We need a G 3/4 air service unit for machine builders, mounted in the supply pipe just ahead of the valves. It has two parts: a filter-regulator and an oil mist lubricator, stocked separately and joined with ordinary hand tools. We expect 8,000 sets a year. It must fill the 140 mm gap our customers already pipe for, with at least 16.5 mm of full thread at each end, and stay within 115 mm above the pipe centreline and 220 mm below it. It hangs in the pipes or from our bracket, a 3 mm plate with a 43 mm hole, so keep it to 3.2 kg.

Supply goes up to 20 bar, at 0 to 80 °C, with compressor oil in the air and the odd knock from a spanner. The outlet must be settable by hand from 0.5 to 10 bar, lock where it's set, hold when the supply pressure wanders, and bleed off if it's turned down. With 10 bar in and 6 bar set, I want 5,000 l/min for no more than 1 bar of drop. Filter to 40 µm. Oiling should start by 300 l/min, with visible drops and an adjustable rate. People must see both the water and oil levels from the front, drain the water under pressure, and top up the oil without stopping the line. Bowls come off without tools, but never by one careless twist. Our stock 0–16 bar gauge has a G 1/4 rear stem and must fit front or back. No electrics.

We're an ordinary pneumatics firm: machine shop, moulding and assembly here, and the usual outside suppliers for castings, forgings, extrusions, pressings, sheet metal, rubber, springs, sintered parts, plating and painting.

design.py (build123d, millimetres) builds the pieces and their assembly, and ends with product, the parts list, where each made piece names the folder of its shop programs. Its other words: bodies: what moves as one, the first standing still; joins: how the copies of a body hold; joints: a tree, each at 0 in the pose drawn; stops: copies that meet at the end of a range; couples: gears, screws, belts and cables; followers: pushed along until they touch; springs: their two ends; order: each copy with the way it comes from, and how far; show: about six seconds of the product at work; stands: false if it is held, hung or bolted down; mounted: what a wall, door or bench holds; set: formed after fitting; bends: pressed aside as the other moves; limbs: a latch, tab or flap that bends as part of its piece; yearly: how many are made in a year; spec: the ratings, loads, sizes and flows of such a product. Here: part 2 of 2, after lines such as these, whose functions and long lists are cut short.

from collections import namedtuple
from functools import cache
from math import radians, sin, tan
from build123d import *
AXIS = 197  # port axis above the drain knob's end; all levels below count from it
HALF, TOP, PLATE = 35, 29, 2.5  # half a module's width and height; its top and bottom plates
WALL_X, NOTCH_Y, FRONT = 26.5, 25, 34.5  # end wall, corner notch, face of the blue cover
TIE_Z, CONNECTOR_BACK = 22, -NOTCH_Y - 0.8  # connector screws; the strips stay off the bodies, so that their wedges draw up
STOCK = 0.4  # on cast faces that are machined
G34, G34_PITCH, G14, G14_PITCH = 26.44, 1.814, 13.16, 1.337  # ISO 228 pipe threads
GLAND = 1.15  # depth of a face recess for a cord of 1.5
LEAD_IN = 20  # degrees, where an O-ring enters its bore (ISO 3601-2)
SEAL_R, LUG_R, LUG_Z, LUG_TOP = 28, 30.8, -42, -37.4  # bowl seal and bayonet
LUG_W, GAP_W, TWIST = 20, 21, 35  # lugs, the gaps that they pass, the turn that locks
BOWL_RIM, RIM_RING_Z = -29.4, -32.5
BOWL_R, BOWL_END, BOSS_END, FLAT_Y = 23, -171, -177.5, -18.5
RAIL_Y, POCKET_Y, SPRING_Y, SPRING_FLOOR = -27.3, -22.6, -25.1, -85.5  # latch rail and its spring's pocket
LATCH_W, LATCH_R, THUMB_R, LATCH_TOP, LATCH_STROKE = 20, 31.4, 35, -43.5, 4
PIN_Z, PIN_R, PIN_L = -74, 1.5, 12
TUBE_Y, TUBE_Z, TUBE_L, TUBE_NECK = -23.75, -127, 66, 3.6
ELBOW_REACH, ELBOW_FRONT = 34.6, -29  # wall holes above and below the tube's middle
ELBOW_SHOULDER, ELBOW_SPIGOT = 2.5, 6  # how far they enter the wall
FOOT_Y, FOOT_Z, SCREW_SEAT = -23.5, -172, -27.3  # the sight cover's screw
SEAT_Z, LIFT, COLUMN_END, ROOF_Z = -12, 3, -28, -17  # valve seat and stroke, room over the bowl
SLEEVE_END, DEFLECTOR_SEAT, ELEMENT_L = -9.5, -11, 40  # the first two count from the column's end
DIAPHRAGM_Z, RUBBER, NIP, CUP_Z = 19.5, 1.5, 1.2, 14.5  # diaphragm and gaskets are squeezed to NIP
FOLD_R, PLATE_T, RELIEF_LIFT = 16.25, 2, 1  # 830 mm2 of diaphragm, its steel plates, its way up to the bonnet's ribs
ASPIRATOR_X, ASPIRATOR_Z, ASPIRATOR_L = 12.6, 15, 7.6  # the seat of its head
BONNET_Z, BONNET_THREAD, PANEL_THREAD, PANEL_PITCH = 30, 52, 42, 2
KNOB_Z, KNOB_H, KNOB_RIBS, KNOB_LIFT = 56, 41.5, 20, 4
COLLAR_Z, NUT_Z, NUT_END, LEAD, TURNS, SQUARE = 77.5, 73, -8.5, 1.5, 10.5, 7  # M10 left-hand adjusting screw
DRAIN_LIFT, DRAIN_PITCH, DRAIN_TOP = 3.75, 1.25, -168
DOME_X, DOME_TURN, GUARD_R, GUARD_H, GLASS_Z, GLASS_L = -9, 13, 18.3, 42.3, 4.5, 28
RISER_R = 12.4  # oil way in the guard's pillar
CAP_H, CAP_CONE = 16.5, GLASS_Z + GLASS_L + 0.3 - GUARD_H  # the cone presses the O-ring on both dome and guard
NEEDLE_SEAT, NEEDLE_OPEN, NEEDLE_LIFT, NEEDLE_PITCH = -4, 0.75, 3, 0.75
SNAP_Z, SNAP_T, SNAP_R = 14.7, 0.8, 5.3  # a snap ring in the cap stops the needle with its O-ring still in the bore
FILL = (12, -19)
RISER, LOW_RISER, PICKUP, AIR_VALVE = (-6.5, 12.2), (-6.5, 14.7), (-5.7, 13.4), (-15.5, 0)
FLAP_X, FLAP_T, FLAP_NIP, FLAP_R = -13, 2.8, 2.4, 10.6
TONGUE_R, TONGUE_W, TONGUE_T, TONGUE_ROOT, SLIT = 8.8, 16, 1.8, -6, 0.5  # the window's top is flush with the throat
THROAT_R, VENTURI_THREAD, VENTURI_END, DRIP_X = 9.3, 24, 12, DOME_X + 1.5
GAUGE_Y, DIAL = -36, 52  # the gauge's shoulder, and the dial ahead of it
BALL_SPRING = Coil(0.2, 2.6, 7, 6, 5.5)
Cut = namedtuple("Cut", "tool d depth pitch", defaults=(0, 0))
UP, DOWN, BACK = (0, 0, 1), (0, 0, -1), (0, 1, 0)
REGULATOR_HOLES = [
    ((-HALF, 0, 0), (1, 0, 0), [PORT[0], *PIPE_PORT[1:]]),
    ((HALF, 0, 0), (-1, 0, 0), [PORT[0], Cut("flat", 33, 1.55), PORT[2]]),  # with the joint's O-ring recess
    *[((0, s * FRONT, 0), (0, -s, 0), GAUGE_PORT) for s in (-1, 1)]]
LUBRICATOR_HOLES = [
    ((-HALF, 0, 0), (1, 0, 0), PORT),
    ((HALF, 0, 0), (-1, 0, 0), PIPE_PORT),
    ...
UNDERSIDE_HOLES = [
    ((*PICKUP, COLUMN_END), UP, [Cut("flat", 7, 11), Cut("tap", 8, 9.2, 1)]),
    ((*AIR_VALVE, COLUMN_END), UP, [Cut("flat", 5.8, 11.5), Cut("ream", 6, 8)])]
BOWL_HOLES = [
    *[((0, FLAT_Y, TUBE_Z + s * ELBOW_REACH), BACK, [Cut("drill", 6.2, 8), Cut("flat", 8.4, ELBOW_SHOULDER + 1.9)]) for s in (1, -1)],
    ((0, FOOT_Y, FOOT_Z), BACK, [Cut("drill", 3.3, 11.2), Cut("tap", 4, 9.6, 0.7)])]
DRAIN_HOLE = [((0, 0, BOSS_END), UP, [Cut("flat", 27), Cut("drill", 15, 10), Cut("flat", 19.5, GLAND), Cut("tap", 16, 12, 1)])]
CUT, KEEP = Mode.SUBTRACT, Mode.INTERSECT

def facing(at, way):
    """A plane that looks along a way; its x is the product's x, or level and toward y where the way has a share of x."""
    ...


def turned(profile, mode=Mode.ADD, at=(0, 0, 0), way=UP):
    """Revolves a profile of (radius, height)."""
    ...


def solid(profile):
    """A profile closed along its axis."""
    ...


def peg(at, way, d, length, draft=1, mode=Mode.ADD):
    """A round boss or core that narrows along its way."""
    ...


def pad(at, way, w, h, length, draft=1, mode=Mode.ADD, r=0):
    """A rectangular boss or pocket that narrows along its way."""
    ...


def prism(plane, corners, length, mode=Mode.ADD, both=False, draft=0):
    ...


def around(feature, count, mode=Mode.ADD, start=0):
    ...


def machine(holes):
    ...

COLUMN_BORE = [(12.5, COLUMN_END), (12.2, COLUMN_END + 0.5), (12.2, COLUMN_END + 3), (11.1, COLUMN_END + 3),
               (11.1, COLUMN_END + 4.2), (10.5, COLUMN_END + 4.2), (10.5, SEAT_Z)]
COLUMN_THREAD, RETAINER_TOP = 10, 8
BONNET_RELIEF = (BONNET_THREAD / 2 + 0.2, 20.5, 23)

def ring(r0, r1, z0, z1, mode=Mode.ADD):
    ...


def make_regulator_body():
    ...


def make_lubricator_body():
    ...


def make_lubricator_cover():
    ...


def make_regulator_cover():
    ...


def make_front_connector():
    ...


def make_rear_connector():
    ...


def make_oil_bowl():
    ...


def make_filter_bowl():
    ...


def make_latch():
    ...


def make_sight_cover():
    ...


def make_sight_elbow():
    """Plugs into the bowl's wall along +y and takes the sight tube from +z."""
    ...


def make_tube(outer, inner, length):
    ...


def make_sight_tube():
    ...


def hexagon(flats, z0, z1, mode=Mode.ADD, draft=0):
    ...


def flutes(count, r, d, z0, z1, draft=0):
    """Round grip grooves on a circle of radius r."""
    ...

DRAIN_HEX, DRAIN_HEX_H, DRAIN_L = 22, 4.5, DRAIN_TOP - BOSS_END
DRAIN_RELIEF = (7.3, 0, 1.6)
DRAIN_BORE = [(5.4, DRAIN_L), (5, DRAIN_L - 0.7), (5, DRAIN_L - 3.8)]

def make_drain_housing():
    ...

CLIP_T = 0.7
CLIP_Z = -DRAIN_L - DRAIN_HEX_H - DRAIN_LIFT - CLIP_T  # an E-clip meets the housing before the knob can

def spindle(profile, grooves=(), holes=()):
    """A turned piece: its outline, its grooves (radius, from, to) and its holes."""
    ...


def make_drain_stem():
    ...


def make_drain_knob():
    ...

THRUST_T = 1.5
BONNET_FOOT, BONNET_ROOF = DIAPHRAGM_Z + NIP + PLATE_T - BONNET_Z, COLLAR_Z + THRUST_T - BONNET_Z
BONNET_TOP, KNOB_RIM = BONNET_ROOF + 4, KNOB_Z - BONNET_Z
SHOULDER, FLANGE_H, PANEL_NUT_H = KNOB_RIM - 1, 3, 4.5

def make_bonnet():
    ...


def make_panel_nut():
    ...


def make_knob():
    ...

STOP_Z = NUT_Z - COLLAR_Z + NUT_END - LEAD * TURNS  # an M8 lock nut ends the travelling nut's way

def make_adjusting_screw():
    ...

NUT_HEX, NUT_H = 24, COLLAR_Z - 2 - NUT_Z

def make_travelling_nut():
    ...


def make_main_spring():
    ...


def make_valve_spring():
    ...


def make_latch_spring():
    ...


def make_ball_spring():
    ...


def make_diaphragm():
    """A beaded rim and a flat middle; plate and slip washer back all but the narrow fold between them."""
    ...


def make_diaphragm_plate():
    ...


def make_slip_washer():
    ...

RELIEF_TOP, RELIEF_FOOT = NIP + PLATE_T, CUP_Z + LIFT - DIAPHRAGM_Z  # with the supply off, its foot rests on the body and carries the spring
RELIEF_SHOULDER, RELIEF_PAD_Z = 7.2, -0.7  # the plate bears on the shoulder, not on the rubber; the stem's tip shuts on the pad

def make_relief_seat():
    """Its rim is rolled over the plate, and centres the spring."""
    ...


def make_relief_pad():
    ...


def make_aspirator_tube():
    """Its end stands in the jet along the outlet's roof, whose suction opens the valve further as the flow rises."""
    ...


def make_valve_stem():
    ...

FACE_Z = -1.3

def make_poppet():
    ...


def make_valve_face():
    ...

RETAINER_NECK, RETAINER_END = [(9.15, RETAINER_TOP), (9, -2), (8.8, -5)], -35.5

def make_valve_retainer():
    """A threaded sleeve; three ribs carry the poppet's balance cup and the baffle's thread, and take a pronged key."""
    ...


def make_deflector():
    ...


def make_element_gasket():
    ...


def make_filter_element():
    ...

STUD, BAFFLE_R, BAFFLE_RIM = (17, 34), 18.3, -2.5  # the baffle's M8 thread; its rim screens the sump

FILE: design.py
def make_baffle():
    with BuildPart() as baffle:
        turned([(0, STUD[1]), (3.3, STUD[1]), (4, STUD[1] - 0.7), (4, STUD[0]), (5.8, 1), (6.8, 0), (10.3, 0), (10.5, 3.2), (11.5, 3.2), (11.8, 0),
                (15.5, 0), (BAFFLE_R, -0.8), (BAFFLE_R, BAFFLE_RIM), (17, BAFFLE_RIM), (15.2, -2), (4.8, -2), (3.9, -1), (2, STUD[0]), (1.8, STUD[1] - 2), (0, STUD[1] - 2)])
    return baffle.part


# ---------------------------------------------------------------- lubricator

GUARD_SPIGOT = [(4.6, -12.8), (5, -12.3), (5, -10.5), (6.35, -10.5), (6.35, -8.6), (7, -8), (7, 0)]  # M14 x 1, timed so that a window faces the front
GALLERY_Z = GUARD_H - 5.5
GUARD_RELIEF = (6.3, -1.5, 0)
GUARD_BORE = [((0, 0, GUARD_H), DOWN, [Cut("flat", 19, GUARD_H - GLASS_Z + 2), Cut("flat", 31.5, GLAND), Cut("tap", 20, 7.7, 1)])]
GUARD_DRIP = [((0, 0, -12.8), UP, [Cut("drill", 5, 16)])]
GUARD_RISER = [((-RISER_R, 0, GALLERY_Z), DOWN, [Cut("drill", 1.8, 17.5)]), ((-RISER_R, 0, 0), UP, [Cut("drill", 2, 19.8)])]
GUARD_DIMPLE = [((-12.7, -12.7, 36.5), (0.707, 0.707, 0), [Cut("drill", 6.4, 0.3)])]


def guard_core(mode):
    return peg((0, 0, GUARD_H + 1), DOWN, 18.5, GUARD_H - GLASS_Z + 2.6, 0.9, mode)


@cache
def cast_dome_guard():
    with BuildPart() as guard:
        turned(solid([(5.4, -13.2), (5.4, -11), (6.8, -10.8), (7.4, -8), (7.4, -STOCK - 0.1), (17, -0.25), (17, 1.5), (GUARD_R, 1.8), (GUARD_R, 3.8), (15, 5.2),
                      (15, 31.7), (17.4, 32), (18, 32.6), (18, GUARD_H - 0.5), (17.4, GUARD_H + STOCK)]))
        for s in (-1, 1):
            for x in (-11.2, 11.2):
                pad((x, 0, 18.3), (0, s, 0), 4.4, 29, 11)  # ribs beside the window
        for s in (-1, 1):
            pad((0, s * 19, 18.6), (0, -s, 0), 20.1, 26.4, 19, 1, CUT, r=2)  # window
        guard_core(CUT)
        turned([(RISER_R - 1.2, GUARD_H + 1), (RISER_R - 1, GALLERY_Z), (RISER_R + 1, GALLERY_Z), (RISER_R + 1.2, GUARD_H + 1)], CUT)  # oil gallery
        peg((0, 0, -13.2), UP, 4.6, 17, 1.5, CUT)
    return guard.part


def make_dome_guard():
    with BuildPart() as guard:
        add(cast_dome_guard())
        turned(solid([*GUARD_SPIGOT, (20, 0), (20, GUARD_H)]), KEEP)
        ring(8, *GUARD_RELIEF, CUT)
        machine(GUARD_BORE + GUARD_DRIP + GUARD_RISER + GUARD_DIMPLE)
    return guard.part


def make_drip_dome():
    return make_tube(18.8, 13, GLASS_L)  # the guard's bore centres it and leaves the O-rings a gap of 0.1


SPOUT_Z = -22
CAP_LOW = [(1.5, SPOUT_Z), (2.6, SPOUT_Z + 1.5), (2.6, -13), (6.3, -13), (6.3, CAP_CONE), (10, CAP_CONE + 3.7), (10, 0)]  # spout; above it a sealing cone and M20 x 1
CAP_RELIEF = (9.2, -2, 0)
CAP_BORE = [((0, 0, CAP_H), DOWN, [Cut("flat", 7.2, CAP_H - NEEDLE_SEAT), Cut("flat", 9.8, 9.4), Cut("ream", 10, 8.8), Cut("tap", 8, 16.8, NEEDLE_PITCH)])]
SNAP_GROOVE = (SNAP_R, SNAP_Z - 0.1, SNAP_Z + SNAP_T)
CAP_LEAD_INS = [(SNAP_R - depth * tan(radians(LEAD_IN)), z - depth)
                for z in (CAP_H, SNAP_GROOVE[1]) for depth in (0, 1)]  # for the needle's O-ring: at the mouth, and again under the groove
CAP_DRIP = [((0, 0, SPOUT_Z), UP, [Cut("drill", 2, NEEDLE_SEAT - SPOUT_Z + 0.5)])]
CAP_CROSS = [((9.2, 0, -1.1), (-1, 0, 0), [Cut("drill", 1.5, 8)])]  # oil from the gallery to the needle
CAP_DIMPLE = [((0, -8, 10), BACK, [Cut("drill", 4.5, 0.2)])]


@cache
def cast_dome_cap():
    with BuildPart() as cap:
        hexagon(16.2, 4, CAP_H + STOCK, draft=1)
        turned(solid([(12, 0), (12, CAP_H - 2.2), (7.5, CAP_H + STOCK)]), KEEP)
        with BuildSketch(Plane.XZ) as lid:
            Polygon(*solid([(2.9, SPOUT_Z - STOCK), (3.1, -13.4), (6.6, -13.4), (6.75, CAP_CONE - 0.1), (10.3, CAP_CONE + 3.5), (10.45, -STOCK),
                            (18, -STOCK), (17.85, 3.4), (8, 5.8)]), align=None)
            fillet(lid.vertices().sort_by_distance((18, 3.4, 0))[0], 1.5)
        revolve(axis=Axis.Z)
        turned(solid([(4.6, CAP_H + 1), (4.3, CAP_H - 9), (3.35, CAP_H - 9), (3, NEEDLE_SEAT + STOCK),
                      (0.85, NEEDLE_SEAT + STOCK), (0.7, -8)]), CUT)
        turned([(3.1, -13.4), (3.3, -10), (4.8, -10), (5, -13.4)], CUT)
    return cap.part


def make_dome_cap():
    with BuildPart() as cap:
        add(cast_dome_cap())
        turned(solid([*CAP_LOW, (20, 0), (20, CAP_H)]), KEEP)
        ring(11, *CAP_RELIEF, CUT)
        ring(0, *SNAP_GROOVE, CUT)
        turned(solid(CAP_LEAD_INS), CUT)
        machine(CAP_BORE + CAP_DRIP + CAP_CROSS + CAP_DIMPLE)
    return cap.part


NEEDLE_TOP = CAP_H - NEEDLE_SEAT - NEEDLE_OPEN + 0.3
PISTON_TOP = SNAP_Z - NEEDLE_SEAT - NEEDLE_LIFT
PISTON_END, NEEDLE_RING_Z = PISTON_TOP - 3.8, PISTON_TOP - 1.9
NEEDLE = [(0.85, -NEEDLE_LIFT), (1.1, 2), (3.4, 5), (4, 5.6), (4, PISTON_END), (4.7, PISTON_END), (4.95, PISTON_END + 0.4), (4.95, PISTON_TOP)]  # tip 1:10
NEEDLE_HEAD = [(3.7, NEEDLE_TOP), (4, NEEDLE_TOP - 0.3), (4, PISTON_TOP)]
NEEDLE_GROOVES = [(3.45, PISTON_END - 1.3, PISTON_END), (3.8, NEEDLE_RING_Z - 1, NEEDLE_RING_Z + 1)]  # thread relief, O-ring
SLOT = 1  # screwdriver slot, wide and deep


def make_needle():
    with BuildPart() as needle:
        add(spindle(NEEDLE + NEEDLE_HEAD[::-1], NEEDLE_GROOVES))
        pad((0, 0, NEEDLE_TOP), DOWN, 12, SLOT, SLOT, 0, CUT)
    return needle.part


PLUG_R, PLUG_L = 9.5, 16.5  # head; length of its M12 x 1.5


def plug_core(mode):
    return peg((0, 0, -PLUG_L), UP, 7, PLUG_L + 7, 1, mode)


def make_fill_plug():
    with BuildPart() as plug:
        turned(solid([(5.2, -PLUG_L), (6, 0.8 - PLUG_L), (6, 0), (PLUG_R, 0), (PLUG_R - 0.2, 9), (8.5, 9.8), (7.1, 9.8), (6.9, 3), (5.6, 3), (5.4, 9.2)]))
        flutes(16, PLUG_R + 0.4, 2.6, 1, 10, 1)
        plug_core(CUT)
        for s in (-1, 1):
            peg((s * 6.5, 0, -3.7), (-s, 0, 0), 2.6, 4, 1, CUT)
    return plug.part


INSERT_L, INSERT_THREAD, OIL_WAY = 22, 15, DRIP_X - FLAP_X - FLAP_NIP


def make_venturi_insert():
    """Throat and diffuser, with an oil groove round it; screwed home on its step, it holds the flap's rim."""
    crest = VENTURI_THREAD / 2
    r = crest - 0.6
    with BuildPart() as insert:
        turned([(THROAT_R, 0), (r, 0), (r, OIL_WAY - 1.3), (r - 0.7, OIL_WAY - 1), (r - 0.7, OIL_WAY + 1), (r, OIL_WAY + 1.3), (r, INSERT_THREAD - 0.6),
                (crest, INSERT_THREAD), (crest, INSERT_L), (THROAT_R + 0.6, INSERT_L)])
        peg((0, -crest, OIL_WAY), BACK, 1.6, 2 * crest, 0, CUT)
        pad((0, 0, INSERT_L), DOWN, 3, 2 * crest + 2, 1.5, 2, CUT)  # key slots
    return insert.part


def make_flap():
    """A rim with a tongue that the air bends aside."""
    with BuildPart() as flap:
        ring(0, FLAP_R, 0, FLAP_T)
        for gap, t, mode in ((SLIT, FLAP_T, CUT), (0, TONGUE_T, Mode.ADD)):  # window, tongue
            with BuildSketch():
                Circle(TONGUE_R + gap)
                with Locations((0, TONGUE_ROOT)):
                    Rectangle(TONGUE_W + 2 * gap, 2 * FLAP_R, align=(Align.CENTER, Align.MIN), mode=KEEP)
            extrude(amount=t, mode=mode)
    return flap.part


NIPPLE_HEX, NIPPLE_L, NIPPLE_THREAD = 10, 10, 7.5
NIPPLE_HIGH = [(3.2, NIPPLE_L), (3.2, NIPPLE_THREAD), (4, NIPPLE_THREAD - 0.8), (4, 0)]  # M8 x 1
NIPPLE_LOW = [(1.8, -10), (2.16, -7.5), (2.16, -3)]  # a barb, which stretches the nylon tube by 8%
NIPPLE_RELIEF, BARB_NECK = (3.3, 0, 1.5), (2.04, -7.2, -3)
NIPPLE_WAY = [((0, 0, NIPPLE_L), DOWN, [Cut("drill", 4.6, 4), Cut("drill", 2.2, 20.5)])]  # the ball's cage and seat
BALL_SEAT = NIPPLE_L - 4 - 2.3 / tan(radians(59)) + 2 / sin(radians(59))


def make_oil_nipple():
    with BuildPart() as nipple:
        add(spindle(NIPPLE_HIGH + NIPPLE_LOW[::-1], [NIPPLE_RELIEF, BARB_NECK]))
        hexagon(NIPPLE_HEX, -3, 0)
        machine(NIPPLE_WAY)
    return nipple.part


PICKUP_L = 134


def make_pickup_tube():
    return make_tube(6, 4, PICKUP_L)


AIR_SEAT_H, AIR_SEAT_FLOOR, BLEED = 7.3, 2.3, 0.3
AIR_SEAT = [(2.7, AIR_SEAT_H), (3.02, AIR_SEAT_H - 0.6), (3.02, 0)]  # knurled
AIR_SEAT_BORE = [((0, 0, AIR_SEAT_H), DOWN, [Cut("flat", 3, AIR_SEAT_H - AIR_SEAT_FLOOR), Cut("drill", 2, 8)])]


def make_air_valve_seat():
    """A spring holds the ball off it; a rush of air to an open bowl shuts it, and a notch lets a closed bowl fill again."""
    with BuildPart() as seat:
        add(spindle(AIR_SEAT, holes=AIR_SEAT_BORE))
        pad((0, 0, AIR_SEAT_H), DOWN, 8, SLOT, BLEED, 0, CUT)
    return seat.part


# ---------------------------------------------------------------- bought parts

ORINGS = {"Port O-ring": (29, 2), "Bowl O-ring": (52.5, 2), "Retainer O-ring": (21.7, 1.5), "Balance O-ring": (11.5, 1.5), "Stem O-ring": (3.3, 1.5),
          "Drain housing O-ring": (16, 1.5), "Drain O-ring": (7.3, 1.5), "Elbow O-ring": (5.7, 1.5), "Sight O-ring": (5.7, 1.5), "Gallery O-ring": (28, 1.5),
          "Spigot O-ring": (9.5, 2), "Dome O-ring": (14.5, 2.5), "Needle O-ring": (7.3, 1.5), "Fill O-ring": (12, 1.5)}  # bore, cord; all go in greased


@cache
def make_oring(name):
    bore, cord = ORINGS[name + " O-ring"]
    with BuildPart() as oring:
        Torus((bore + cord) / 2, cord / 2)
    return oring.part


def make_ball():
    with BuildPart() as ball:
        Sphere(2)
    return ball.part


def make_tie_screw():
    with BuildPart() as screw:
        turned(solid([(5.65, 0), (5.65, -0.65), (3, -3.3), (3, -69.4), (2.4, -70)]))
        around(prism(Plane.XZ, [(-3.4, 0), (3.4, 0), (1, -3.2), (-1, -3.2)], 0.6, Mode.PRIVATE, both=True), 4, CUT)
        peg((0, 0, 0), DOWN, 3.6, 3, 22, CUT)
    return screw.part


def make_cover_screw():
    with BuildPart() as screw:
        turned(solid([(3.15, 4), (3.5, 3.6), (3.5, 0), (2, 0), (2, -11.5), (1.55, -12)]))
        hexagon(3, 1.8, 4, CUT)
    return screw.part


def make_latch_pin():
    return spindle([(PIN_R - 0.3, 0), (PIN_R, 0.4), (PIN_R, PIN_L - 0.3), (PIN_R - 0.3, PIN_L)])


def make_clip(outer, inner, t, gap):
    with BuildPart() as clip:
        ring(inner / 2, outer / 2, 0, t)
        pad((outer / 2, 0, 0), UP, outer, gap, t, 0, CUT)
    return clip.part


def make_stop_nut():
    with BuildPart() as nut:
        hexagon(13, 0, 6.8)
        turned(solid([(6.1, 6.8), (6.1, 8.3), (5.2, 9.2)]))
        Hole(4)
    return nut.part


def make_port_plug():
    with BuildPart() as plug:
        turned(solid([(G14 / 2, -12), (G14 / 2, 0), (9, 0), (9, 2.5), (8.5, 3)]))
        hexagon(6, -3, 3, CUT)
    return plug.part


def make_gauge_case():
    with BuildPart() as case:
        turned(solid([(G14 / 2, -12), (G14 / 2, 0), (9, 0), (9, 2), (6, 2), (6, 16), (26.5, 16), (28, 17.5), (28.6, DIAL + 1), (27.2, DIAL + 1), (27.2, DIAL - 0.6)]))
        pad((0, 0, 2), UP, 14, 14, 14, 0, r=2)
        with Locations((-5.8, -13, DIAL), (5.8, -13, DIAL)):  # dial screws
            Cylinder(1.6, 1.6)
        ring(0, 0.8, DIAL - 1, DIAL + 2.8)
        ring(0, 1.5, -12, 10, CUT)
    return case.part


def make_gauge_dial():
    with BuildPart() as dial:
        ring(1, 27.2, DIAL - 0.6, DIAL)
        with Locations((-5.8, -13, DIAL), (5.8, -13, DIAL)):
            Hole(1.6)
        with BuildSketch(Plane.XY.offset(DIAL)):
            for k in range(33):  # half bars
                with PolarLocations(18.8, 1, 225 - 270 * k / 32):
                    Rectangle(*((3.6, 0.9) if k % 10 == 0 else (2.6, 0.4) if k % 2 == 0 else (1.4, 0.4)))
            for psi in range(0, 231, 10):
                with PolarLocations(15.6, 1, 225 - 270 * psi / 232):
                    Rectangle(*((2.2, 0.7) if psi % 50 == 0 else (1.2, 0.3)))
        extrude(amount=-0.3, mode=CUT)
    return dial.part


def make_gauge_window():
    with BuildPart() as window:
        turned(solid([(29.6, DIAL - 2), (29.6, DIAL + 5.5)]))
        fillet(window.edges().sort_by(Axis.Z)[-1], 2.5)
        turned(solid([(28.6, DIAL - 2), (28.6, DIAL + 1), (27.2, DIAL + 1), (27.2, DIAL + 4)]), CUT)
    return window.part


def make_gauge_pointer():
    with BuildPart() as pointer:
        with BuildSketch(Plane.XY.offset(DIAL + 1.6)):
            Polygon((20, -0.4), (20, 0.4), (0, 1.3), (-3, 1.3), (-9.5, 4), (-10.8, 0), (-9.5, -4), (-3, -1.3), (0, -1.3), align=None)
            Circle(3.8)
            Circle(0.85, mode=CUT)
        extrude(amount=0.6)
    return pointer.part


# ---------------------------------------------------------------- assembly

MIDDLE = Pos(0, 0, AXIS)
LEFT, RIGHT = MODULES = Pos(-HALF, 0, AXIS), Pos(HALF, 0, AXIS)
SIDES = Rot(), Rot(X=180)
FORWARD = Rot(X=90)
GAUGE = LEFT * Pos(Y=GAUGE_Y) * FORWARD
DOME = RIGHT * Pos(DOME_X, 0, TOP) * Rot(Z=DOME_TURN)
CAP = DOME * Pos(Z=GUARD_H)
ALONG_FLOW = Location(facing((0, 0, 0), (1, 0, 0)))
ELBOWS = [m * Pos(0, FLAT_Y, TUBE_Z) * Rot(Y=a) * Pos(Z=-ELBOW_REACH) for m in MODULES for a in (0, 180)]
SPRING_Z, AIR_SPRING_Z = DIAPHRAGM_Z + RELIEF_TOP, COLUMN_END + AIR_SEAT_FLOOR
ELEMENT_Z = COLUMN_END + DEFLECTOR_SEAT - NIP - ELEMENT_L
SUNK = (RUBBER - NIP) / 2
AIR_BALL_Z = COLUMN_END + 9.5  # against the roof of its hole

if __name__ == "__main__":
    regulator_cover, tie_screw, gasket, ball = make_regulator_cover(), make_tie_screw(), make_element_gasket(), make_ball()
    latch, latch_pin, latch_spring, elbow = make_latch(), make_latch_pin(), make_latch_spring(), make_sight_elbow()
    sight_tube, sight_cover, cover_screw = make_sight_tube(), make_sight_cover(), make_cover_screw()
    assembly = Compound(children=[
        LEFT * make_regulator_body(),  # Regulator body-1
        RIGHT * make_lubricator_body(),  # Lubricator body-1
        MIDDLE * Pos(X=-0.78) * ALONG_FLOW * make_oring("Port"),  # Port O-ring-1
        MIDDLE * make_front_connector(),  # Front connector-1
        MIDDLE * Rot(X=180) * make_rear_connector(),  # Rear connector-1
        *[MIDDLE * Pos(0, -HALF, s * TIE_Z) * FORWARD * Rot(Z=12 + 12 * s) * tie_screw for s in (1, -1)],  # Tie screw
        *[LEFT * side * regulator_cover for side in SIDES],  # Regulator cover
        *[RIGHT * side * make_lubricator_cover() for side in SIDES],  # Lubricator cover
        LEFT * Pos(Y=FRONT) * Rot(X=-90) * make_tube(18, 13.3, 1.5),  # Sealing washer-1
        LEFT * Pos(Y=-GAUGE_Y) * Rot(X=-90) * make_port_plug(),  # Port plug-1
        GAUGE * make_gauge_case(),  # Gauge case-1
        GAUGE * make_gauge_dial(),  # Gauge dial-1
        GAUGE * make_gauge_window(),  # Gauge window-1
        GAUGE * Rot(Z=225) * make_gauge_pointer(),  # Gauge pointer-1
        LEFT * Pos(Z=SEAT_Z) * make_valve_stem(),  # Valve stem-1
        LEFT * Pos(Z=SEAT_Z + 25) * make_oring("Stem"),  # Stem O-ring-1
        LEFT * Pos(Z=SEAT_Z) * make_poppet(),  # Poppet-1
        LEFT * Pos(Z=SEAT_Z + FACE_Z) * make_valve_face(),  # Valve face-1
        LEFT * Pos(Z=SEAT_Z - 24.6) * make_oring("Balance"),  # Balance O-ring-1
        LEFT * Pos(Z=COLUMN_END - 15) * make_valve_spring(),  # Valve spring-1
        LEFT * Pos(Z=COLUMN_END) * make_valve_retainer(),  # Valve retainer-1
        LEFT * Pos(Z=COLUMN_END + 1) * make_oring("Retainer"),  # Retainer O-ring-1
        LEFT * Pos(Z=COLUMN_END) * make_deflector(),  # Deflector-1
        *[LEFT * Pos(Z=ELEMENT_Z + z - SUNK) * gasket for z in (ELEMENT_L, -NIP)],  # Element gasket
        LEFT * Pos(Z=ELEMENT_Z) * make_filter_element(),  # Filter element-1
        LEFT * Pos(Z=ELEMENT_Z - NIP) * make_baffle(),  # Baffle-1
        LEFT * Pos(Z=DIAPHRAGM_Z) * make_relief_seat(),  # Relief seat-1
        LEFT * Pos(Z=DIAPHRAGM_Z + RELIEF_PAD_Z) * make_relief_pad(),  # Relief pad-1
        LEFT * Pos(ASPIRATOR_X, 0, ASPIRATOR_Z - ASPIRATOR_L) * make_aspirator_tube(),  # Aspirator tube-1
        LEFT * Pos(Z=DIAPHRAGM_Z - SUNK) * make_diaphragm(),  # Diaphragm-1
        LEFT * Pos(Z=DIAPHRAGM_Z + NIP) * make_diaphragm_plate(),  # Diaphragm plate-1
        LEFT * Pos(Z=DIAPHRAGM_Z + NIP) * make_slip_washer(),  # Slip washer-1
        LEFT * Pos(Z=SPRING_Z) * make_main_spring(),  # Main spring-1
        LEFT * Pos(Z=NUT_Z) * make_travelling_nut(),  # Travelling nut-1
        LEFT * Pos(Z=COLLAR_Z) * make_adjusting_screw(),  # Adjusting screw-1
        LEFT * Pos(Z=COLLAR_Z + STOP_Z) * Rot(X=180) * make_stop_nut(),  # Stop nut-1
        LEFT * Pos(Z=COLLAR_Z) * make_tube(24, 12, THRUST_T),  # Thrust washer-1
        LEFT * Pos(Z=BONNET_Z) * make_bonnet(),  # Bonnet-1
        LEFT * Pos(Z=BONNET_Z + FLANGE_H) * make_panel_nut(),  # Panel nut-1
        LEFT * Pos(Z=KNOB_Z) * make_knob(),  # Knob-1
        RIGHT * Pos(X=FLAP_X - (FLAP_T - FLAP_NIP) / 2) * ALONG_FLOW * make_flap(),  # Flap-1
        RIGHT * Pos(X=FLAP_X + FLAP_NIP) * ALONG_FLOW * make_venturi_insert(),  # Venturi insert-1
        DOME * make_dome_guard(),  # Dome guard-1
        *[place * Pos(Z=-GLAND / 2) * make_oring("Gallery") for place in (DOME, CAP)],  # Gallery O-ring
        DOME * Pos(Z=-11.8) * make_oring("Spigot"),  # Spigot O-ring-1
        DOME * Pos(Z=GLASS_Z) * make_drip_dome(),  # Drip dome-1
        *[DOME * Pos(Z=z) * make_oring("Dome") for z in (GLASS_Z - 1, GLASS_Z + GLASS_L + 1)],  # Dome O-ring
        CAP * Rot(Z=23) * make_dome_cap(),  # Dome cap-1
        CAP * Pos(Z=NEEDLE_SEAT + NEEDLE_OPEN) * make_needle(),  # Needle-1
        CAP * Pos(Z=NEEDLE_SEAT + NEEDLE_OPEN + NEEDLE_RING_Z) * make_oring("Needle"),  # Needle O-ring-1
        CAP * Pos(Z=SNAP_Z) * Rot(Z=90) * make_clip(2 * SNAP_R, 8.6, SNAP_T, 2.5),  # Snap ring-1
        RIGHT * Pos(*FILL, TOP) * make_fill_plug(),  # Fill plug-1
        RIGHT * Pos(*FILL, TOP - GLAND / 2) * make_oring("Fill"),  # Fill O-ring-1
        RIGHT * Pos(*PICKUP, COLUMN_END) * make_oil_nipple(),  # Oil nipple-1
        RIGHT * Pos(*PICKUP, COLUMN_END + BALL_SEAT) * ball,  # Check ball-1
        RIGHT * Pos(*PICKUP, COLUMN_END - 3 - PICKUP_L) * make_pickup_tube(),  # Pickup tube-1
        RIGHT * Pos(*AIR_VALVE, COLUMN_END) * make_air_valve_seat(),  # Air valve seat-1
        RIGHT * Pos(*AIR_VALVE, AIR_SPRING_Z) * make_ball_spring(),  # Ball spring-1
        RIGHT * Pos(*AIR_VALVE, AIR_BALL_Z) * ball,  # Air ball-1
        LEFT * make_filter_bowl(),  # Filter bowl-1
        RIGHT * make_oil_bowl(),  # Oil bowl-1
        *[m * Pos(Z=RIM_RING_Z) * make_oring("Bowl") for m in MODULES],  # Bowl O-ring
        *[m * latch for m in MODULES],  # Latch
        *[m * Pos(0, PIN_L - THUMB_R, PIN_Z) * FORWARD * latch_pin for m in MODULES],  # Latch pin
        *[m * Pos(0, SPRING_Y, SPRING_FLOOR) * latch_spring for m in MODULES],  # Latch spring
        *[place * elbow for place in ELBOWS],  # Sight elbow
        *[place * Pos(Y=ELBOW_SHOULDER + 0.95) * FORWARD * make_oring("Elbow") for place in ELBOWS],  # Elbow O-ring
        *[m * Pos(0, TUBE_Y, TUBE_Z + s * (TUBE_L / 2 - TUBE_NECK + 1)) * make_oring("Sight") for m in MODULES for s in (-1, 1)],  # Sight O-ring
        *[m * Pos(0, TUBE_Y, TUBE_Z) * sight_tube for m in MODULES],  # Sight tube
        *[m * sight_cover for m in MODULES],  # Sight cover
        *[m * Pos(0, SCREW_SEAT, FOOT_Z) * FORWARD * cover_screw for m in MODULES],  # Cover screw
        LEFT * Pos(Z=BOSS_END) * Rot(Z=13) * make_drain_housing(),  # Drain housing-1
        LEFT * Pos(Z=BOSS_END + GLAND / 2) * make_oring("Drain housing"),  # Drain housing O-ring-1
        LEFT * Pos(Z=DRAIN_TOP) * make_drain_stem(),  # Drain stem-1
        LEFT * Pos(Z=DRAIN_TOP - 1.5) * make_oring("Drain"),  # Drain O-ring-1
        LEFT * Pos(Z=DRAIN_TOP + CLIP_Z) * make_clip(11, 5, CLIP_T, 4.1),  # Drain clip-1
        LEFT * Pos(Z=-AXIS) * make_drain_knob(),  # Drain knob-1
    ])


def made(material, finish, *names):
    return {name: {"folder": name.lower().replace(" ", "_"), "material": material, "finish": finish} for name in names}


def thread(male, d, pitch, z0, z1):
    return {"male": male, "d": d, "pitch": pitch, "from": [0, 0, z0], "to": [0, 0, z1]}


def tapped(holes):
    return [{"male": False, "d": c.d, "pitch": c.pitch, "from": list(at), "to": [a + w * c.depth for a, w in zip(at, way)]}
            for at, way, cuts in holes for c in cuts if c.tool == "tap"]


def left(z, x=0, y=0):
    return [x - HALF, y, AXIS + z]


def right(z, x=0, y=0):
    return [x + HALF, y, AXIS + z]


def put(copies, way=None, travel=0, **more):
    return {"put": copies.split(", "), **({"from": list(way), "travel": travel} if way else {}), **more}


def joint(name, kind, on, moves, at, axis, span, **more):
    return {"name": name, "type": kind, "on": on, "moves": moves, "at": at, "axis": list(axis), "range": span, **more}


AHEAD, OUTLET = (0, -1, 0), (1, 0, 0)


def fit_bowl(n, kind, at):
    return [put(f"@{kind} bowl", DOWN, 145, turn={"at": at(0), "axis": list(DOWN), "angle": TWIST}),
            put(f"Latch spring-{n}", AHEAD, 15), put(f"Latch-{n}", path=[[0, 0, -7.3], [0, -20, 0]]), put(f"Latch pin-{n}", AHEAD, 20),
            put(f"@sight glass {n}", AHEAD, 15), put(f"Sight cover-{n}", path=[[0, 0, -10], [0, -20, 0]]), put(f"Cover screw-{n}", AHEAD, 20)]


def sight_glass(n):
    low, high = 2 * n - 1, 2 * n
    return {"group": f"sight glass {n}", "steps": [
        put(f"Sight elbow-{low}"), put(f"Sight O-ring-{low}", UP, 10), put(f"Sight tube-{n}", UP, 10), put(f"Sight O-ring-{high}", UP, 10),
        put(f"Sight elbow-{high}", UP, 10), put(f"Elbow O-ring-{low}, Elbow O-ring-{high}", BACK, 10)]}


def finger(name, x, y):
    """It bends 2.1 degrees at each click, and 5.5 once, as the knob is snapped on."""
    box = [[15 * x + side, 15 * y + side, BONNET_TOP + z] for side, z in ((-4, 0.6), (4, 12))]
    return {"name": name, "of": "Bonnet-1", "box": box, "at": left(BONNET_Z + BONNET_TOP + 0.6, 15 * x, 15 * y), "axis": [y, -x, 0], "range": [0, 6]}


THREADS = {
    "Regulator body": [thread(False, BONNET_THREAD, 1.5, BONNET_RELIEF[2], BONNET_Z), thread(False, 22, 1, COLUMN_BORE[-2][1], COLUMN_END + COLUMN_THREAD), *tapped(REGULATOR_HOLES)],
    "Lubricator body": tapped(LUBRICATOR_HOLES + UNDERSIDE_HOLES),
    "Filter bowl": tapped(BOWL_HOLES + DRAIN_HOLE),
    "Bonnet": [thread(True, BONNET_THREAD, 1.5, BONNET_FOOT, 0), thread(True, PANEL_THREAD, PANEL_PITCH, FLANGE_H, FLANGE_H + PANEL_NUT_H)],  # one thread with the turns above
    "Panel nut": [thread(False, PANEL_THREAD, PANEL_PITCH, 0, PANEL_NUT_H)],
    "Adjusting screw": [thread(True, 10, LEAD, STOP_Z, -5), thread(True, 8, 1.25, STOP_Z - 12, STOP_Z - 2)],  # the M10 and its nut are left-handed
    "Travelling nut": [thread(False, 10, LEAD, NUT_END, NUT_H)],
    "Valve retainer": [thread(True, 22, 1, 3, RETAINER_TOP), thread(False, 8, 1.25, RETAINER_END, -17)],
    "Baffle": [thread(True, 8, 1.25, *STUD)],
    "Drain housing": [thread(True, 16, 1, DRAIN_RELIEF[2], DRAIN_L), thread(False, 8, DRAIN_PITCH, -DRAIN_HEX_H, DRAIN_BORE[-1][1])],
    "Drain stem": [thread(True, 8, DRAIN_PITCH, -15.6, -6)],
    "Dome guard": [thread(True, 14, 1, -8.6, GUARD_RELIEF[1]), *tapped(GUARD_BORE)],
    "Dome cap": [thread(True, 20, 1, CAP_CONE + 3.1, CAP_RELIEF[1]), *tapped(CAP_BORE)],
    "Needle": [thread(True, 8, NEEDLE_PITCH, 5, NEEDLE_GROOVES[0][1])],
    "Fill plug": [thread(True, 12, 1.5, -PLUG_L, 0)],
    "Venturi insert": [thread(True, VENTURI_THREAD, 1, INSERT_THREAD, INSERT_L)],
    "Oil nipple": [thread(True, 8, 1, NIPPLE_RELIEF[2], NIPPLE_THREAD)],
    "Tie screw": [thread(True, 6, 1, -3.3, -70)],
    "Port plug": [thread(True, G14, G14_PITCH, 0, -12)],
    "Gauge case": [thread(True, G14, G14_PITCH, 0, -12)]}

GAUGE_UNIT = "pressure gauge 0-16 bar, G1/4 rear entry with PTFE thread ring"  # it seals in the thread, and has a turn to spare to set the dial upright
PIECES = {
    **made("zinc", "#2b2624 paint", "Regulator body", "Lubricator body", "Front connector", "Rear connector", "Filter bowl", "Oil bowl", "Sight cover", "Dome guard", "Dome cap"),
    **made("ABS", "#2450a8 plastic", "Regulator cover", "Lubricator cover"),
    **made("acetal (POM)", "#2b2624 plastic", "Bonnet", "Panel nut", "Knob", "Latch", "Drain knob"),
    **made("acetal (POM)", "white plastic", "Valve retainer", "Deflector", "Baffle", "Venturi insert"),
    **made("PA6-GF30", "#2b2624 plastic", "Sight elbow", "Fill plug"),
    **made("PA6", "white plastic", "Pickup tube"),
    **made("PA12", "clear", "Sight tube", "Drip dome"),  # the clear, amorphous grade
    **made("rubber NBR", "black rubber", "Diaphragm", "Valve face", "Relief pad", "Element gasket", "Flap"),
    **made("brass C360", "brass", "Travelling nut", "Valve stem", "Poppet", "Drain housing", "Drain stem", "Needle", "Oil nipple", "Air valve seat", "Aspirator tube"),
    **made("brass C260", "brass", "Relief seat"),
    **made("free-cutting steel 11SMnPb30", "zinc steel", "Adjusting screw"),
    **made("steel DC01", "zinc steel", "Diaphragm plate", "Slip washer"),
    **made("spring steel", "blackened steel", "Main spring"),
    **made("stainless steel 304", "stainless steel", "Valve spring", "Latch spring", "Ball spring"),
    **{name: {"bought": f"ORING {bore}x{cord}", "material": "rubber NBR"} for name, (bore, cord) in ORINGS.items()},
    "Tie screw": {"bought": "countersunk cross-head screw ISO 7046 M6x70, with thread lock patch", "material": "steel", "finish": "blackened steel"},  # tightened to 1.5 Nm
    "Cover screw": {"bought": "ISO4762 M4x12"},
    "Latch pin": {"bought": "grooved pin ISO 8740 3x12", "material": "stainless steel 303", "finish": "stainless steel"},
    "Thrust washer": {"bought": "PTFE-faced steel thrust washer ISO 6525 12 x 24 x 1.5", "material": "steel", "finish": "zinc steel"},  # with the thread greased, 10 bar take 1.1 Nm
    "Stop nut": {"bought": "ISO7040 M8"}, "Drain clip": {"bought": "DIN6799 5", "material": "stainless spring steel 301", "finish": "stainless steel"},
    "Snap ring": {"bought": "plain snap ring for a 10 bore, 0.8 thick", "material": "spring steel", "finish": "blackened steel", "flexible": True},
    "Check ball": {"bought": "BALL 4", "material": "stainless steel 420"}, "Air ball": {"bought": "BALL 4", "material": "stainless steel 420"},
    "Filter element": {"bought": "porous sintered filter tube, 40 micron, 30 x 24 x 40", "material": "sintered bronze", "finish": "bronze", "grams": 55},
    "Sealing washer": {"bought": "sealing washer DIN 7603 for G1/4", "material": "copper", "finish": "copper"},
    "Port plug": {"bought": "screw plug DIN 908 G1/4", "material": "brass", "finish": "brass"},
    "Gauge case": {"bought": GAUGE_UNIT, "finish": "#2b2624 plastic", "grams": 85},  # with its brass socket
    "Gauge dial": {"bought": GAUGE_UNIT, "finish": "white paint", "grams": 4},
    "Gauge window": {"bought": GAUGE_UNIT, "finish": "clear", "grams": 8},
    "Gauge pointer": {"bought": GAUGE_UNIT, "finish": "black paint", "grams": 0.2}}
for name, threads in THREADS.items():
    PIECES[name]["threads"] = threads
PIECES["Relief seat"]["set"] = True
PIECES["Pickup tube"]["flexible"] = True  # nylon hose 6 x 4, stretched over the barb

BOWLS = ((1, "filter", left), (2, "oil", right))
FULL, SIX_BAR = 360 * TURNS, 360 * 6
NEEDLE_RANGE = [360 * (lift - NEEDLE_OPEN) / NEEDLE_PITCH for lift in (0, NEEDLE_LIFT)]
FINGERS = {f"finger {n}": way for n, way in enumerate(((1, 0), (0, 1), (-1, 0), (0, -1)), 1)}

product = {
    "name": "two-part compressed air service unit (filter-regulator and lubricator), G 3/4",
    "yearly": 8000,
    "pieces": PIECES,
    "bodies": {
        "frame": ["Regulator body-1"],
        "screw": ["Adjusting screw-1", "Stop nut-1"], "knob": ["Knob-1"], "nut": ["Travelling nut-1"],
        "poppet": ["Valve stem-1", "Stem O-ring-1", "Poppet-1", "Valve face-1", "Balance O-ring-1"],
        "diaphragm": ["Relief seat-1", "Relief pad-1", "Diaphragm plate-1"],
        "pointer": ["Gauge pointer-1"], "needle": ["Needle-1", "Needle O-ring-1"], "fill plug": ["Fill plug-1", "Fill O-ring-1"],
        "check ball": ["Check ball-1"], "air ball": ["Air ball-1"],
        "drain": ["Drain stem-1", "Drain O-ring-1", "Drain clip-1", "Drain knob-1"],
        **{f"{kind} bowl": [f"{kind.title()} bowl-1", *[f"{p}-{n}" for p in ("Bowl O-ring", "Latch spring", "Sight tube", "Sight cover", "Cover screw")],
                            *[f"{p}-{k}" for p in ("Sight elbow", "Elbow O-ring", "Sight O-ring") for k in (2 * n - 1, 2 * n)],
                            *(["Drain housing-1", "Drain housing O-ring-1"] if n == 1 else [])] for n, kind, _ in BOWLS},
        **{f"{kind} latch": [f"Latch-{n}", f"Latch pin-{n}"] for n, kind, _ in BOWLS}},
    "joins": [
        *[[f"{module} cover-{n}", f"{module} body-1", "snap"] for module in ("Regulator", "Lubricator") for n in (1, 2)],
        *[[f"Latch pin-{n}", f"Latch-{n}", "press"] for n in (1, 2)],
        ["Gauge window-1", "Gauge case-1", "press"],
        ["Valve face-1", "Poppet-1", "overmould"], ["Relief pad-1", "Relief seat-1", "press"], ["Aspirator tube-1", "Regulator body-1", "press"],
        ["Valve stem-1", "Poppet-1", "press"], ["Relief seat-1", "Diaphragm plate-1", "stake"],
        ["Drain knob-1", "Drain stem-1", "press"], ["Air valve seat-1", "Lubricator body-1", "press"], ["Pickup tube-1", "Oil nipple-1", "press"],
        ["Oil nipple-1", "Lubricator body-1", "glue"]],  # screwed in with thread sealant, so that the riser draws no air

    "joints": [
        joint("set", "hinge", "frame", "screw", left(COLLAR_Z), DOWN, [0, FULL], after={"unlock": KNOB_LIFT}, holds_by=["Knob-1", "Bonnet-1"]),
        joint("unlock", "slide", "screw", "knob", left(KNOB_Z), UP, [0, KNOB_LIFT], holds_by=["Bonnet-1", "Knob-1"]),
        joint("nut", "slide", "frame", "nut", left(NUT_Z), DOWN, [0, LEAD * TURNS]),
        joint("valve", "slide", "frame", "poppet", left(SEAT_Z), DOWN, [0, LIFT], after={"unlock": KNOB_LIFT, "set": SIX_BAR}),  # once set, it works with the knob locked too
        joint("relief", "slide", "poppet", "diaphragm", left(DIAPHRAGM_Z), UP, [0, RELIEF_LIFT], holds_by="load"),
        joint("pointer", "hinge", "frame", "pointer", left(0, y=GAUGE_Y - DIAL - 2), BACK, [0, 270], holds_by="load"),
        joint("needle", "screw", "frame", "needle", right(TOP + GUARD_H, DOME_X), UP, NEEDLE_RANGE, pitch=NEEDLE_PITCH, holds_by=["Needle O-ring-1", "Dome cap-1"]),
        joint("fill", "screw", "frame", "fill plug", right(TOP, *FILL), UP, [0, 360 * PLUG_L / 1.5], pitch=1.5, comes_out=True),
        joint("oil check", "slide", "frame", "check ball", right(COLUMN_END + BALL_SEAT, *PICKUP), UP, [0, 2], holds_by="load"),
        joint("air valve", "slide", "frame", "air ball", right(AIR_BALL_Z, *AIR_VALVE), DOWN, [0, 0.88], holds_by="load"),
        *[joint(f"{kind} bowl", "hinge", "frame", f"{kind} bowl", at(LUG_Z), DOWN, [0, TWIST], after={f"{kind} latch": LATCH_STROKE})
          for _, kind, at in BOWLS],  # at the end of its turn a bowl pulls off downward
        *[joint(f"{kind} latch", "slide", f"{kind} bowl", f"{kind} latch", at(PIN_Z, y=RAIL_Y), DOWN, [0, LATCH_STROKE]) for _, kind, at in BOWLS],
        joint("drain", "screw", "filter bowl", "drain", left(BOSS_END), UP, [0, 360 * DRAIN_LIFT / DRAIN_PITCH], pitch=DRAIN_PITCH)],
    "bends": [["Diaphragm-1", "Diaphragm plate-1"], ["Diaphragm-1", "Relief seat-1"]],
    "limbs": [
        {"name": "flap", "of": "Flap-1", "box": [[-TONGUE_W / 2 - 0.2, TONGUE_ROOT + 2, -1], [TONGUE_W / 2 + 0.2, TONGUE_R + 0.2, 4]],
         "at": right(TONGUE_ROOT + 2, FLAP_X + TONGUE_T / 2), "axis": [0, 1, 0], "range": [0, 75]},  # the tongue curls along its length
        *[finger(name, *way) for name, way in FINGERS.items()]],
    "followers": [{"joint": name, "between": [name, "Knob-1"], "toward": -1} for name in FINGERS],
    "stops": [
        {"joint": "unlock", "at": KNOB_LIFT, "between": ["Knob-1", "finger 1"]},
        {"joint": "relief", "at": RELIEF_LIFT, "between": ["Diaphragm plate-1", "Bonnet-1"]},
        {"joint": "nut", "at": LEAD * TURNS, "between": ["Travelling nut-1", "Stop nut-1"]},
        {"joint": "valve", "at": LIFT, "between": ["Relief seat-1", "Regulator body-1"]},
        {"joint": "needle", "at": NEEDLE_RANGE[0], "between": ["Needle-1", "Dome cap-1"]},  # the tip shuts here; forced on, the piston lands 0.7 lower
        {"joint": "needle", "at": NEEDLE_RANGE[1], "between": ["Needle-1", "Snap ring-1"]},
        {"joint": "drain", "at": 360 * DRAIN_LIFT / DRAIN_PITCH, "between": ["Drain clip-1", "Drain housing-1"]},
        *[{"joint": f"{kind} latch", "at": LATCH_STROKE, "between": [f"Latch-{n}", f"Sight cover-{n}"]} for n, kind, _ in BOWLS]],
    "couples": [{"follows": "nut", "drive": "set", "ratio": LEAD / 360, "between": ["Travelling nut-1", "Adjusting screw-1"], "left": True}],
    "springs": [
        {"copy": "Main spring-1", "from": ["diaphragm", left(SPRING_Z)], "to": ["nut", left(NUT_Z)]},
        {"copy": "Valve spring-1", "from": ["frame", left(COLUMN_END - 15)], "to": ["poppet", left(SEAT_Z - 8)]},
        {"copy": "Ball spring-1", "from": ["frame", right(AIR_SPRING_Z, *AIR_VALVE)], "to": ["air ball", right(AIR_SPRING_Z + BALL_SPRING.fitted_length, *AIR_VALVE)]},
        *[{"copy": f"Latch spring-{n}", "from": [f"{kind} bowl", at(SPRING_FLOOR, y=SPRING_Y)], "to": [f"{kind} latch", at(PIN_Z - PIN_R, y=SPRING_Y)]} for n, kind, at in BOWLS]],
    "order": [
        {"group": "valve", "steps": [put("Poppet-1"), put("Valve face-1", UP, 10), put("Valve stem-1", UP, 15), put("Stem O-ring-1", UP, 15), put("Balance O-ring-1", DOWN, 10)]},
        {"group": "diaphragm", "steps": [put("Diaphragm-1"), put("Diaphragm plate-1", UP, 10), put("Relief seat-1", DOWN, 15), put("Relief pad-1", DOWN, 10)]},
        {"group": "bonnet", "steps": [put("Adjusting screw-1"), put("Travelling nut-1", DOWN, 40), put("Stop nut-1", DOWN, 15),
                                      put("Thrust washer-1", UP, 25), put("Bonnet-1", UP, 90)]},
        {"group": "needle", "steps": [put("Needle-1"), put("Needle O-ring-1", UP, 10)]},
        {"group": "lubricator", "steps": [
            put("Lubricator body-1"), put("Flap-1", OUTLET, 55), put("Venturi insert-1", OUTLET, 55),
            put("Air ball-1", DOWN, 35), put("Ball spring-1", DOWN, 35), put("Air valve seat-1", DOWN, 35),
            put("Check ball-1", DOWN, 35), put("Oil nipple-1", DOWN, 35), put("Pickup tube-1", DOWN, 25),
            put("Gallery O-ring-1, Spigot O-ring-1", UP, 20), put("Dome guard-1", UP, 20), put("Dome O-ring-1", UP, 45), put("Drip dome-1", UP, 45),
            put("Dome O-ring-2, Gallery O-ring-2", UP, 15), put("Dome cap-1", UP, 30), put("@needle", UP, 30), put("Snap ring-1", UP, 10),
            put("Fill O-ring-1", UP, 70), put("Fill plug-1", UP, 75)]},
        *[sight_glass(n) for n in (1, 2)],
        {"group": "drain stem", "steps": [put("Drain stem-1"), put("Drain O-ring-1", DOWN, 30)]},
        {"group": "drain", "steps": [put("Drain housing-1"), put("Drain housing O-ring-1", UP, 15), put("@drain stem", UP, 30), put("Drain clip-1", (-1, 0, 0), 15),
                                     put("Drain knob-1", DOWN, 15)]},
        {"group": "filter bowl", "steps": [put("Filter bowl-1"), put("@drain", DOWN, 15), put("Bowl O-ring-1", UP, 10)]},
        {"group": "oil bowl", "steps": [put("Oil bowl-1"), put("Bowl O-ring-2", UP, 10)]},
        put("Regulator body-1"), put("@valve", DOWN, 70), put("Valve spring-1", DOWN, 35), put("Retainer O-ring-1", DOWN, 25), put("Valve retainer-1", DOWN, 35),
        put("Deflector-1", DOWN, 35), put("Element gasket-1", DOWN, 30), put("Filter element-1", DOWN, 30), put("Element gasket-2", DOWN, 10), put("Baffle-1", DOWN, 50),
        put("Aspirator tube-1", UP, 35), put("@diaphragm", UP, 20), put("Slip washer-1", UP, 15), put("Main spring-1", UP, 15), put("@bonnet", UP, 60), put("Knob-1", UP, 45), put("Panel nut-1", UP, 70),
        put("Port O-ring-1", OUTLET, 10), put("@lubricator", OUTLET, 20), put("Rear connector-1", BACK, 25), put("Front connector-1", AHEAD, 25),
        put("Tie screw-1, Tie screw-2", AHEAD, 75), put("Regulator cover-1, Lubricator cover-1", AHEAD, 15), put("Regulator cover-2, Lubricator cover-2", BACK, 15),
        put("Sealing washer-1", BACK, 10), put("Port plug-1", BACK, 20),
        put("Gauge case-1, Gauge dial-1, Gauge window-1, Gauge pointer-1", AHEAD, 20),
        *[step for bowl in BOWLS for step in fit_bowl(*bowl)]],
    "show": [
        {"move": {"unlock": KNOB_LIFT}, "seconds": 0.5},
        {"move": {"set": SIX_BAR, "valve": 0.6, "pointer": 90, "flap": 45}, "seconds": 2.5},
        {"move": {"unlock": 0}, "seconds": 0.5},
        {"move": {"needle": 360, "oil check": 1}, "seconds": 1},
        {"move": {"drain": 1080}, "seconds": 1}, {"move": {"drain": 0, "valve": 0, "pointer": 101, "flap": 0, "oil check": 0}, "seconds": 1}],
    "stands": False,
    "mounted": ["Regulator body-1"],  # it hangs in the pipes at both ports, or from a bracket under the panel nut
    "spec": {
        "size": [4 * HALF, None, AXIS + KNOB_Z + KNOB_H], "celsius": [0, 80],
        "mates": [["Regulator body-1", "G3/4 port", left(0, -HALF), [-1, 0, 0]], ["Lubricator body-1", "G3/4 port", right(0, HALF), [1, 0, 0]],
                  ["Regulator body-1", "G1/4 port", left(0, y=FRONT), [0, 1, 0]]],
        "work": [{"drive": "set", "by": "hand", "out": "nut", "travel": LEAD * TURNS, "newtons": 900}],
        "loads": [{"in": "Filter bowl-1", "bar": 20}, {"in": "Regulator body-1", "bar": 20}, {"in": "Sight tube-1", "bar": 20},
                  {"in": "Oil bowl-1", "bar": 20}, {"in": "Lubricator body-1", "bar": 20}, {"in": "Drip dome-1", "bar": 20}],
        "flows": [
            {"of": "air", "bar": 20, "in": left(0, 3 - HALF), "out": right(0, HALF - 3), "open": {"valve": LIFT, "flap": 75}, "shut": {"valve": 0}},
            {"of": "water", "bar": 20, "in": left(-160), "out": left(1 - AXIS), "open": {"drain": 1080}, "shut": {"drain": 0}}]}}
